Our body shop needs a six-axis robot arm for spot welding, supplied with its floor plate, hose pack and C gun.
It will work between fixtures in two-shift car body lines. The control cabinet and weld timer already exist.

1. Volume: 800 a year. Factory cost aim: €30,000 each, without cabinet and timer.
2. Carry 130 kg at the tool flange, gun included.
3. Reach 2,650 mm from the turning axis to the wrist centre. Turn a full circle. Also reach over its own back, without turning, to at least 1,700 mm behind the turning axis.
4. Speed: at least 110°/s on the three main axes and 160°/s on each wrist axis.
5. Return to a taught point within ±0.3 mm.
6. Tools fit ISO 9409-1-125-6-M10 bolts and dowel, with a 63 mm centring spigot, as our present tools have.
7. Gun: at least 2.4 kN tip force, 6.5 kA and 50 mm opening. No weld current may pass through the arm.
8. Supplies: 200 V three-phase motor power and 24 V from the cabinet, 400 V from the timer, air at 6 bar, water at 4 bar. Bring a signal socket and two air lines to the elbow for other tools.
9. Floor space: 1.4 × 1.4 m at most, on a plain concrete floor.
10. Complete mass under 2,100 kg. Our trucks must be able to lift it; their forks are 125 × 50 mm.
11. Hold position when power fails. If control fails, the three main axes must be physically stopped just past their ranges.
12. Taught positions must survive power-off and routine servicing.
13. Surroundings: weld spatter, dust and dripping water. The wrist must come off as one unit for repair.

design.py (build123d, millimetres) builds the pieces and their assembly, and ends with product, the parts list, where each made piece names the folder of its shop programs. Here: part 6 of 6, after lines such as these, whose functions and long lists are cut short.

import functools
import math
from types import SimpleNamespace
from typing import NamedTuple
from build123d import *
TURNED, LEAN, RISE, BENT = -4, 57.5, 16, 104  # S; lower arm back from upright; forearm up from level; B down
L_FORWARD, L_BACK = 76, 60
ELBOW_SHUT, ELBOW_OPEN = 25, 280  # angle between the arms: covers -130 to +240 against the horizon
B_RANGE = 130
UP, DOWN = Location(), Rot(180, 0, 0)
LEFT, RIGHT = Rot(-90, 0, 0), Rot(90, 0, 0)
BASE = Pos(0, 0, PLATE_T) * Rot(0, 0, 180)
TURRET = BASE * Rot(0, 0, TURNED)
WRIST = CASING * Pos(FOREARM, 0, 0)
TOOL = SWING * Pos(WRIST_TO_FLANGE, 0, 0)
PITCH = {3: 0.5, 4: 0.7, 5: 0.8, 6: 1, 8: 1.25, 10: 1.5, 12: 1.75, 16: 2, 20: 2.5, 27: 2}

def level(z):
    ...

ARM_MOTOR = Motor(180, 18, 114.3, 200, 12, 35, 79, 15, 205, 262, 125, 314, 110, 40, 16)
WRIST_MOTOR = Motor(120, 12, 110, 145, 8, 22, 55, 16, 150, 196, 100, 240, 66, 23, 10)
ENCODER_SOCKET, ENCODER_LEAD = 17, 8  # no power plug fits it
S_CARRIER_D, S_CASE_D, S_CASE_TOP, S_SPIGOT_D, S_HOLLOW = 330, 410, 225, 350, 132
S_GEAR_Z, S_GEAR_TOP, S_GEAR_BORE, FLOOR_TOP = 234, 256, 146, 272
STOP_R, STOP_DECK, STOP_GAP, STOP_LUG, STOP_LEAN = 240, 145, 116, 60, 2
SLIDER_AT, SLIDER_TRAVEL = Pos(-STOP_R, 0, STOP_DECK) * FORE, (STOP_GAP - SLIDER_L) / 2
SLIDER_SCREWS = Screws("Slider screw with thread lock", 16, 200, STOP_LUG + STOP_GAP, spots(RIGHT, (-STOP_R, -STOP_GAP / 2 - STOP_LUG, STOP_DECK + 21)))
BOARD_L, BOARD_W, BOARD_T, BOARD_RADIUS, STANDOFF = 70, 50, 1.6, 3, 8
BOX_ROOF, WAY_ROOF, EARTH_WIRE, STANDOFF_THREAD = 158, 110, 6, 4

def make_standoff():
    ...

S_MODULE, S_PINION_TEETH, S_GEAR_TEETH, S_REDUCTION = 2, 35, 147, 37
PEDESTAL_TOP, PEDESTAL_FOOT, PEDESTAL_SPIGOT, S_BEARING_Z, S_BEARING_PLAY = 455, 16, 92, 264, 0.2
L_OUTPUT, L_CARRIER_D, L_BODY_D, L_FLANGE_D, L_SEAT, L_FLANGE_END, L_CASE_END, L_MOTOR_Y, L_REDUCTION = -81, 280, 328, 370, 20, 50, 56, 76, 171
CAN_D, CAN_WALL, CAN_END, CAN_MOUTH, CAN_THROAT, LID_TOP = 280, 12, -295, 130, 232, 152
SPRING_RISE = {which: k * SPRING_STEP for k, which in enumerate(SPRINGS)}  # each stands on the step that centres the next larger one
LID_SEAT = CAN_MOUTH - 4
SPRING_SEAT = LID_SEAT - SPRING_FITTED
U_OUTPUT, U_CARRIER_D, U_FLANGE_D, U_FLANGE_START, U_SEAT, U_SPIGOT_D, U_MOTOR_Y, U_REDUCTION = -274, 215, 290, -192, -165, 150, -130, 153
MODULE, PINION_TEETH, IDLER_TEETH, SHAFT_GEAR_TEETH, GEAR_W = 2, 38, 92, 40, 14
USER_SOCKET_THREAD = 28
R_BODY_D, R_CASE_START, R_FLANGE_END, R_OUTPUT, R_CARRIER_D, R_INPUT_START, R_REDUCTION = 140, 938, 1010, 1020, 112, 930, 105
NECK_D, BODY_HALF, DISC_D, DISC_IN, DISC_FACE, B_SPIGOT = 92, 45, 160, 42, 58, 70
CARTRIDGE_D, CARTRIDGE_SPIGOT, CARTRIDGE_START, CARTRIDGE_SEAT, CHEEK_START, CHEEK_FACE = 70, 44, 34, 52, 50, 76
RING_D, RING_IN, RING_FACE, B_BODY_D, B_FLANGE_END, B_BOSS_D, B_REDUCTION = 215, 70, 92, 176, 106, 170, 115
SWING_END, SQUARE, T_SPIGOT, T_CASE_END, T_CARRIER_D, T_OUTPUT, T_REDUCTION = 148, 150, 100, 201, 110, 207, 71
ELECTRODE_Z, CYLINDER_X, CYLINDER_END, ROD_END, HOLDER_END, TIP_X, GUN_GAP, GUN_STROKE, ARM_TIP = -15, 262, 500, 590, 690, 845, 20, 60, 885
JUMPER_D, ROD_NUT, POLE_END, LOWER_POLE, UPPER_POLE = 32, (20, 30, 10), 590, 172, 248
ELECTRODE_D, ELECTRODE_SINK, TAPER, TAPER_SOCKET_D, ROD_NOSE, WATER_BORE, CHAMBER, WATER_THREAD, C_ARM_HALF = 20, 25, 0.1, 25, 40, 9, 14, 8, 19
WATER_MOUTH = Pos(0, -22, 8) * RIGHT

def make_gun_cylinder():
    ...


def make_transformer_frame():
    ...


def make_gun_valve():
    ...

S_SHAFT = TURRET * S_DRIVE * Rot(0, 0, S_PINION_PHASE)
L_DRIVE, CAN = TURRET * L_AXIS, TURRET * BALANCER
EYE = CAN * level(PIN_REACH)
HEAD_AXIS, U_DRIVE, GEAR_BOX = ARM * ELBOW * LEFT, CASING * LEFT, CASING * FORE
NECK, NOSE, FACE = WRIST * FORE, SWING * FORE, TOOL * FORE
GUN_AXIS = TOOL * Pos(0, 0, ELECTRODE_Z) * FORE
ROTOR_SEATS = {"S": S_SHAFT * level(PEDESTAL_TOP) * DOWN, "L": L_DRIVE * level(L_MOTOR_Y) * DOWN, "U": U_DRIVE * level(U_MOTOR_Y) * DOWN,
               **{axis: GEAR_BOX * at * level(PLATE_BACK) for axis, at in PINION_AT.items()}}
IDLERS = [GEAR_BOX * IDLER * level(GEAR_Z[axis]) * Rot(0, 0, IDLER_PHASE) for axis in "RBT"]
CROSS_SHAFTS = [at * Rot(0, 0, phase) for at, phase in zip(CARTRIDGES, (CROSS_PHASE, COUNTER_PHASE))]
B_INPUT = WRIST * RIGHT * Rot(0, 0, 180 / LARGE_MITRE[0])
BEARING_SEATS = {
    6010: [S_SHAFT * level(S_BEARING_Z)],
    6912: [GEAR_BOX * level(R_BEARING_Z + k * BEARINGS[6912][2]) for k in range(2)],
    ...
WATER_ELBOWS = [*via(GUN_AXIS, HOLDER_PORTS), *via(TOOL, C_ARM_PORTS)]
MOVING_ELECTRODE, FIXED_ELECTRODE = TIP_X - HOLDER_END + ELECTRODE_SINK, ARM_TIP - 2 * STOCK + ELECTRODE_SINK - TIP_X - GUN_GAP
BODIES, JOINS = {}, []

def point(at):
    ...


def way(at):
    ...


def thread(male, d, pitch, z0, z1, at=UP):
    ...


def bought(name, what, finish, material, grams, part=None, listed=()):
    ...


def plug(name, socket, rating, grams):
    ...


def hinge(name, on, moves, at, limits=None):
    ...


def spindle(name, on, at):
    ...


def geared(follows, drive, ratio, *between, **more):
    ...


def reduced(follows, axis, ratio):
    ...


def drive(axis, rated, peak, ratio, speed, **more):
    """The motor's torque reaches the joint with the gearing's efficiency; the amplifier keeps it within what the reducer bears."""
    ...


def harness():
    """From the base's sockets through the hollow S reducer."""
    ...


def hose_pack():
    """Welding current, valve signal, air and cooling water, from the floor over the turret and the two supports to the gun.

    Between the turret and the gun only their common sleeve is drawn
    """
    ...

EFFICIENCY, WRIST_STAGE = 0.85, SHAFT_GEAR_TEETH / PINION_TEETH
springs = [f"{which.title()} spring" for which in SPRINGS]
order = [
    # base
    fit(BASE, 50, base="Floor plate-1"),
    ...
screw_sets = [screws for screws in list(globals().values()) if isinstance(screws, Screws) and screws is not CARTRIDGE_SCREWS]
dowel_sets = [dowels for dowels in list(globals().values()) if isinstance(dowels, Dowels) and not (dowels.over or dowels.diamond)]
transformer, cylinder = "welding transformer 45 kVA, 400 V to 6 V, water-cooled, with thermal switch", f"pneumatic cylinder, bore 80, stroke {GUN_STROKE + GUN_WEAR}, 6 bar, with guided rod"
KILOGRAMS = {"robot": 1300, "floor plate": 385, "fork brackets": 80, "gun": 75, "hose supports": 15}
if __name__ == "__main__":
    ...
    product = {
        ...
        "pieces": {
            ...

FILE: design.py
            **bought("Water elbow", "push-in elbow M8 for 10 mm hose, with sealing ring", "brass", "brass", 40,
                     listed=[thread(True, WATER_THREAD, PITCH[WATER_THREAD], 0, -8)]),
            **bought("Earth lug", "tube lug 10 mm2 for M6", "tin", "copper", 4),
            **bought("Jumper lug", "tube lug 630 mm2 for M16", "tin", "copper", 520), **bought("Holder lug", "tube lug 630 mm2 for M20", "tin", "copper", 510),
            **bought("C arm dowel", "insulating dowel pin 8 r6 x 24, zirconia", "white", "ceramic", 7),
            **bought("S carrier dowel", "diamond locating pin 16 m6 x 32, hardened", "steel", "steel", 39),
            **bought("S case dowel", "diamond locating pin 12 m6 x 24, hardened", "steel", "steel", 17),
            **bought("L case dowel", "diamond locating pin 12 m6 x 24, hardened", "steel", "steel", 17),
            **bought("Insulating washer", "insulating shoulder washer for M8, 16 x 2", "brown plastic", "phenolic laminate", 0.7),
            **bought("Tube plug", "ribbed plug for tube 28 x 3", "black rubber", "rubber EPDM", 5),
            **bought("Harness clamp", "clamp for a cable bundle 66", "black plastic", "PA6", 230),
            "Rod nut": {"bought": f"ISO4035 M{ROD_NUT[0]}"},
            **bought("User socket", "circular socket, 17 poles, M28, with cap", "#3a3c40 paint", "aluminium", 60, listed=[thread(True, USER_SOCKET_THREAD, 1.5, 0, -16)]),
            **bought("Socket nut", "lock nut M28 x 1.5", "nickel", "brass", 14, listed=[thread(False, USER_SOCKET_THREAD, 1.5, 0, 5)]),
            **bought("Base socket", "keyed flange socket MIL-DTL-5015, shell 40, 500 V: 10 poles of 80 A (135 A for 10 s), 6 of 13 A", "nickel", "aluminium", 260),
            **bought("Wrist socket", "keyed flange socket MIL-DTL-5015, shell 36, 500 V: 10 poles of 46 A, 6 of 13 A", "nickel", "aluminium", 180),
            **bought("Signal socket", "keyed flange socket MIL-DTL-5015, shell 36, 48 poles of 13 A", "nickel", "aluminium", 170),
            **plug("Large plug", ARM_MOTOR.socket, "630 V, 70 A (120 A for 10 s)", 330), **plug("Small plug", WRIST_MOTOR.socket, "630 V, 30 A", 110),
            **plug("Encoder plug", ENCODER_SOCKET, "60 V, 3.6 A", 50),
            **bought("Standoff", "hexagon spacer M3 x 8, male and female", "nickel", "brass", 1.4, make_standoff(),
                     [thread(True, 3, 0.5, -STANDOFF, -STANDOFF - STANDOFF_THREAD)]),
            **bought("Battery pack", "lithium encoder back-up battery 3.6 V 8 Ah, with fuse and plug lead", "black plastic", "ABS", 85),
            **bought("Conduit elbow", "flanged elbow for corrugated conduit 54", "black plastic", "PA6", 190),
            **bought("Hose clamp", "swivel clamp for corrugated hose 68", "black plastic", "PA6", 210),
            **bought("Gun cylinder", cylinder, "aluminium", "aluminium", 4800, make_gun_cylinder()),
            **bought("Gun piston", cylinder, "chrome", "steel", 1300, listed=[thread(True, 20, PITCH[20], ROD_END, ROD_END + ROD_NOSE)]),
            **bought("Moving electrode", f"electrode shank 20 x {MOVING_ELECTRODE} with 1:10 taper, cap 16 and water baffle, CuCrZr", "copper", "copper", 390),
            **bought("Fixed electrode", f"electrode shank 20 x {FIXED_ELECTRODE} with 1:10 taper, cap 16 and water baffle, CuCrZr", "copper", "copper", 80),
            **bought("Transformer frame", transformer, "aluminium", "aluminium", 6000, make_transformer_frame()),
            **bought("Transformer coil", transformer, "#e3c235 paint", "steel", 22000), **bought("Transformer box", transformer, "#d8d8d2 paint", "aluminium", 1500),
            **bought("Gun valve", "5/2 solenoid valve 24 V 2 W with speed controllers", "aluminium", "aluminium", 1100, make_gun_valve()),
            **{dowels.name: {"bought": f"ISO2338 {dowels.d}x{dowels.length}"} for dowels in dowel_sets},
            **{screws.name: {"bought": f"ISO4762 M{screws.size}x{screws.length}"} for screws in screw_sets},
        },
        "bodies": BODIES,
        "joins": JOINS,  # a dowel is m6 in H7, drawn at its plain size

        "joints": [
            hinge("S", "base", "turret", TURRET * level(S_CASE_TOP), [-180 - TURNED, 180 - TURNED]),
            hinge("L", "turret", "lower arm", L_DRIVE * level(L_OUTPUT), [LEAN - L_BACK, LEAN + L_FORWARD]),
            hinge("U", "lower arm", "casing", U_DRIVE * level(U_SEAT) * DOWN, [limit - (90 - LEAN + RISE) for limit in (ELBOW_SHUT, ELBOW_OPEN)]),
            hinge("R", "casing", "wrist", GEAR_BOX * level(R_FLANGE_END), [-360, 360]),
            hinge("B", "wrist", "swing", WRIST * LEFT, [-B_RANGE - BENT, B_RANGE - BENT]),
            hinge("T", "swing", "tool", NOSE * level(T_CASE_END), [-360, 360]),
            {"name": "gun", "type": "slide", "on": "tool", "moves": "piston", "at": point(GUN_AXIS * level(CYLINDER_END)), "axis": way(GUN_AXIS),
             "range": [GUN_GAP - GUN_STROKE, GUN_GAP]},
            {"name": "slider", "type": "slide", "on": "base", "moves": "slider", "at": point(BASE * SLIDER_SCREWS.places[0] * level(-STOP_LUG - STOP_GAP / 2)),
             "axis": way(BASE * LEFT), "range": [-SLIDER_TRAVEL, SLIDER_TRAVEL]},
            # The can swings 36 degrees and the rod slides 135 mm, as the lower arm takes them; they have no stops, and so no ranges here
            spindle("can", "turret", CAN * LEFT),
            {"name": "rod", "type": "slide", "on": "can", "moves": "rod", "at": point(CAN * level(LID_TOP)), "axis": way(CAN)},
            spindle("S input", "turret", TURRET * level(S_GEAR_Z)), spindle("S rotor", "turret", S_SHAFT * level(PEDESTAL_TOP)),
            spindle("L rotor", "turret", L_DRIVE * level(L_MOTOR_Y)), spindle("U rotor", "casing", ROTOR_SEATS["U"]),
            *[spindle(axis + " rotor", "casing", ROTOR_SEATS[axis]) for axis in "RBT"],
            *[spindle(axis + " idler", "casing", at) for axis, at in zip("RBT", IDLERS)],
            # The B and T shafts' front ends run in the wrist body, and so does the cross shaft; each is hinged on one coaxial body
            spindle("R shaft", "casing", BEARING_SEATS[6912][1]), spindle("B shaft", "casing", BEARING_SEATS[6808][0]),
            spindle("T shaft", "casing", BEARING_SEATS[6005][0]),
            spindle("B input", "wrist", B_INPUT * level(DISC_FACE)), spindle("cross shaft", "swing", CROSS_SHAFTS[0] * level(CARTRIDGE_SEAT)),
            spindle("spur idler", "swing", BEARING_SEATS[6001][0]),
            spindle("counter shaft", "swing", CROSS_SHAFTS[1] * level(CARTRIDGE_SEAT)), spindle("T input", "swing", NOSE * level(SWING_END)),
        ],
        "stops": [{"joint": "gun", "at": GUN_GAP, "between": ["Moving electrode-1", "Fixed electrode-1"]},
                  {"joint": "gun", "at": GUN_GAP - GUN_STROKE, "between": ["Gun piston-1", "Gun cylinder-1"]},
                  *[{"joint": "slider", "at": end, "between": ["Stop slider-1", "Base-1"]} for end in (-SLIDER_TRAVEL, SLIDER_TRAVEL)]],
        "followers": [{"joint": "slider", "between": ["Stop slider-1", "Turret-1"], "pushed": True}],
        "loops": [{"between": ["rod", "lower arm"], "at": point(EYE), "axis": way(EYE * LEFT)}],
        # The wrist is a differential: the B shaft also turns once for each turn of R, and the T shaft once for each of R and of B,
        # which the controller allows for. Each couple here follows its own axis alone
        "couples": [
            reduced("S input", "S", -S_REDUCTION), geared("S rotor", "S input", -S_GEAR_TEETH / S_PINION_TEETH, "S pinion-1", "Centre gear-1"),
            reduced("L rotor", "L", L_REDUCTION), reduced("U rotor", "U", -U_REDUCTION),
            reduced("R shaft", "R", R_REDUCTION),
            reduced("B input", "B", B_REDUCTION), geared("B shaft", "B input", 1, "Large mitre gear-1", "Large mitre gear-2"),
            reduced("T input", "T", T_REDUCTION), geared("counter shaft", "T input", -1, "Small mitre gear-3", "Small mitre gear-4"),
            geared("spur idler", "counter shaft", -1, "Spur idler-1", "Spur gear-2"), geared("cross shaft", "spur idler", -1, "Spur gear-1", "Spur idler-1"),
            geared("T shaft", "cross shaft", 1, "Small mitre gear-1", "Small mitre gear-2"),
            *[geared(axis + " idler", axis + " shaft", -SHAFT_GEAR_TEETH / IDLER_TEETH, f"Idler-{k}", axis + " gear-1") for k, axis in enumerate("RBT", 1)],
            *[geared(axis + " rotor", axis + " idler", -IDLER_TEETH / PINION_TEETH, axis + " pinion-1", f"Idler-{k}") for k, axis in enumerate("RBT", 1)],
        ],
        "springs": [{"copy": name + "-1", "from": ["rod", point(CAN * level(SPRING_SEAT + rise))], "to": ["can", point(CAN * level(LID_SEAT - rise))]}
                    for name, rise in zip(springs, SPRING_RISE.values())],
        # The T motor turns with R as well as with B
        "drives": [
            drive("S", 35, 88, S_REDUCTION * S_GEAR_TEETH / S_PINION_TEETH, 130), drive("L", 28.4, 71, L_REDUCTION, 130), drive("U", 28.4, 71, U_REDUCTION, 130),
            drive("R", 8.3, 23, R_REDUCTION * WRIST_STAGE, 215), drive("B", 8.3, 23, B_REDUCTION * WRIST_STAGE, 180, **{"with": "R"}),
            drive("T", 8.3, 23, T_REDUCTION * WRIST_STAGE, 300, **{"with": "B"}),
            {"joint": "gun", "by": ["Gun cylinder-1", "Gun piston-1"], "rated": 2700, "peak": 3000, "speed": 200},
        ],
        "tools": [{"on": "Tool flange-1", "at": point(TOOL), "payload_kg": 130}],  # the gun is part of this payload
        # Supply rails, all from the controller in its own cabinet, whose stop circuit cuts the amplifiers and drops the brakes:
        #   200 V three-phase from six servo amplifiers (rated and peak: S 42 and 110 A, L and U 33 and 84 A, R, B and T 11 and 28 A):
        #     the base socket for S, L and U (20 mm cable of 10 mm2, 16 mm cables of 6 mm2), the wrist socket for R, B and T (10 mm cables of 1.5 mm2)
        #   earth: from the base socket to the earth screw in the base, and a core to each motor's frame; to the gun with the transformer's cable
        #   24 V from the brake relays (S, L and U 1 A, R, B and T 0.5 A): two more cores in each of those cables
        #   5 V 0.2 A and serial data for each encoder: the signal socket, an 8 mm cable to each encoder plug
        #   3.6 V 0.1 mA from the battery pack through the battery board to the signal socket, and on to the encoders
        #   24 V 2 A for the user: the signal socket to the socket at the elbow; air at 6 bar from the base's two inlets to the elbow
        #   400 V 110 A from the weld timer to the transformer, 24 V 0.1 A for the gun's valve, air and cooling water: in the hose pack
        #   6 V 7.5 kA from the transformer: jumper, holder, moving electrode, the work, fixed electrode, C arm, bus bar
        "cables": harness() + hose_pack(),
        "order": order,
        "show": [
            {"move": {"S": 35, "L": 45, "U": 25, "B": -15, "gun": -40}, "seconds": 1.5},
            {"move": {"L": 80, "U": 55, "R": 40, "T": 90}, "seconds": 1.2},
            {"move": {"gun": 20}, "seconds": 0.3}, {"move": {"gun": -40}, "seconds": 0.3},
            {"move": {"S": -30, "L": 65, "U": 60, "R": -50, "B": -60, "T": -60}, "seconds": 1.5},
            {"move": {"gun": 20}, "seconds": 0.3}, {"move": {"gun": -40}, "seconds": 0.3},
            {"move": {"S": 0, "L": 0, "U": 0, "R": 0, "B": 0, "T": 0, "gun": 0}, "seconds": 1.6},
        ],
        "stands": False,
        "mounted": ["Floor plate-1"],
        "spec": {"grams": 1000 * sum(KILOGRAMS.values()), "mates": [["Tool flange-1", "PCD 125"]],
                 "flows": [{"of": "water", "bar": 4, "bore": 3, **{end: point(at * WATER_MOUTH * level(-6)) for end, at in zip(("in", "out"), WATER_ELBOWS[k:])}}
                           for k in (0, 2)]},
    }
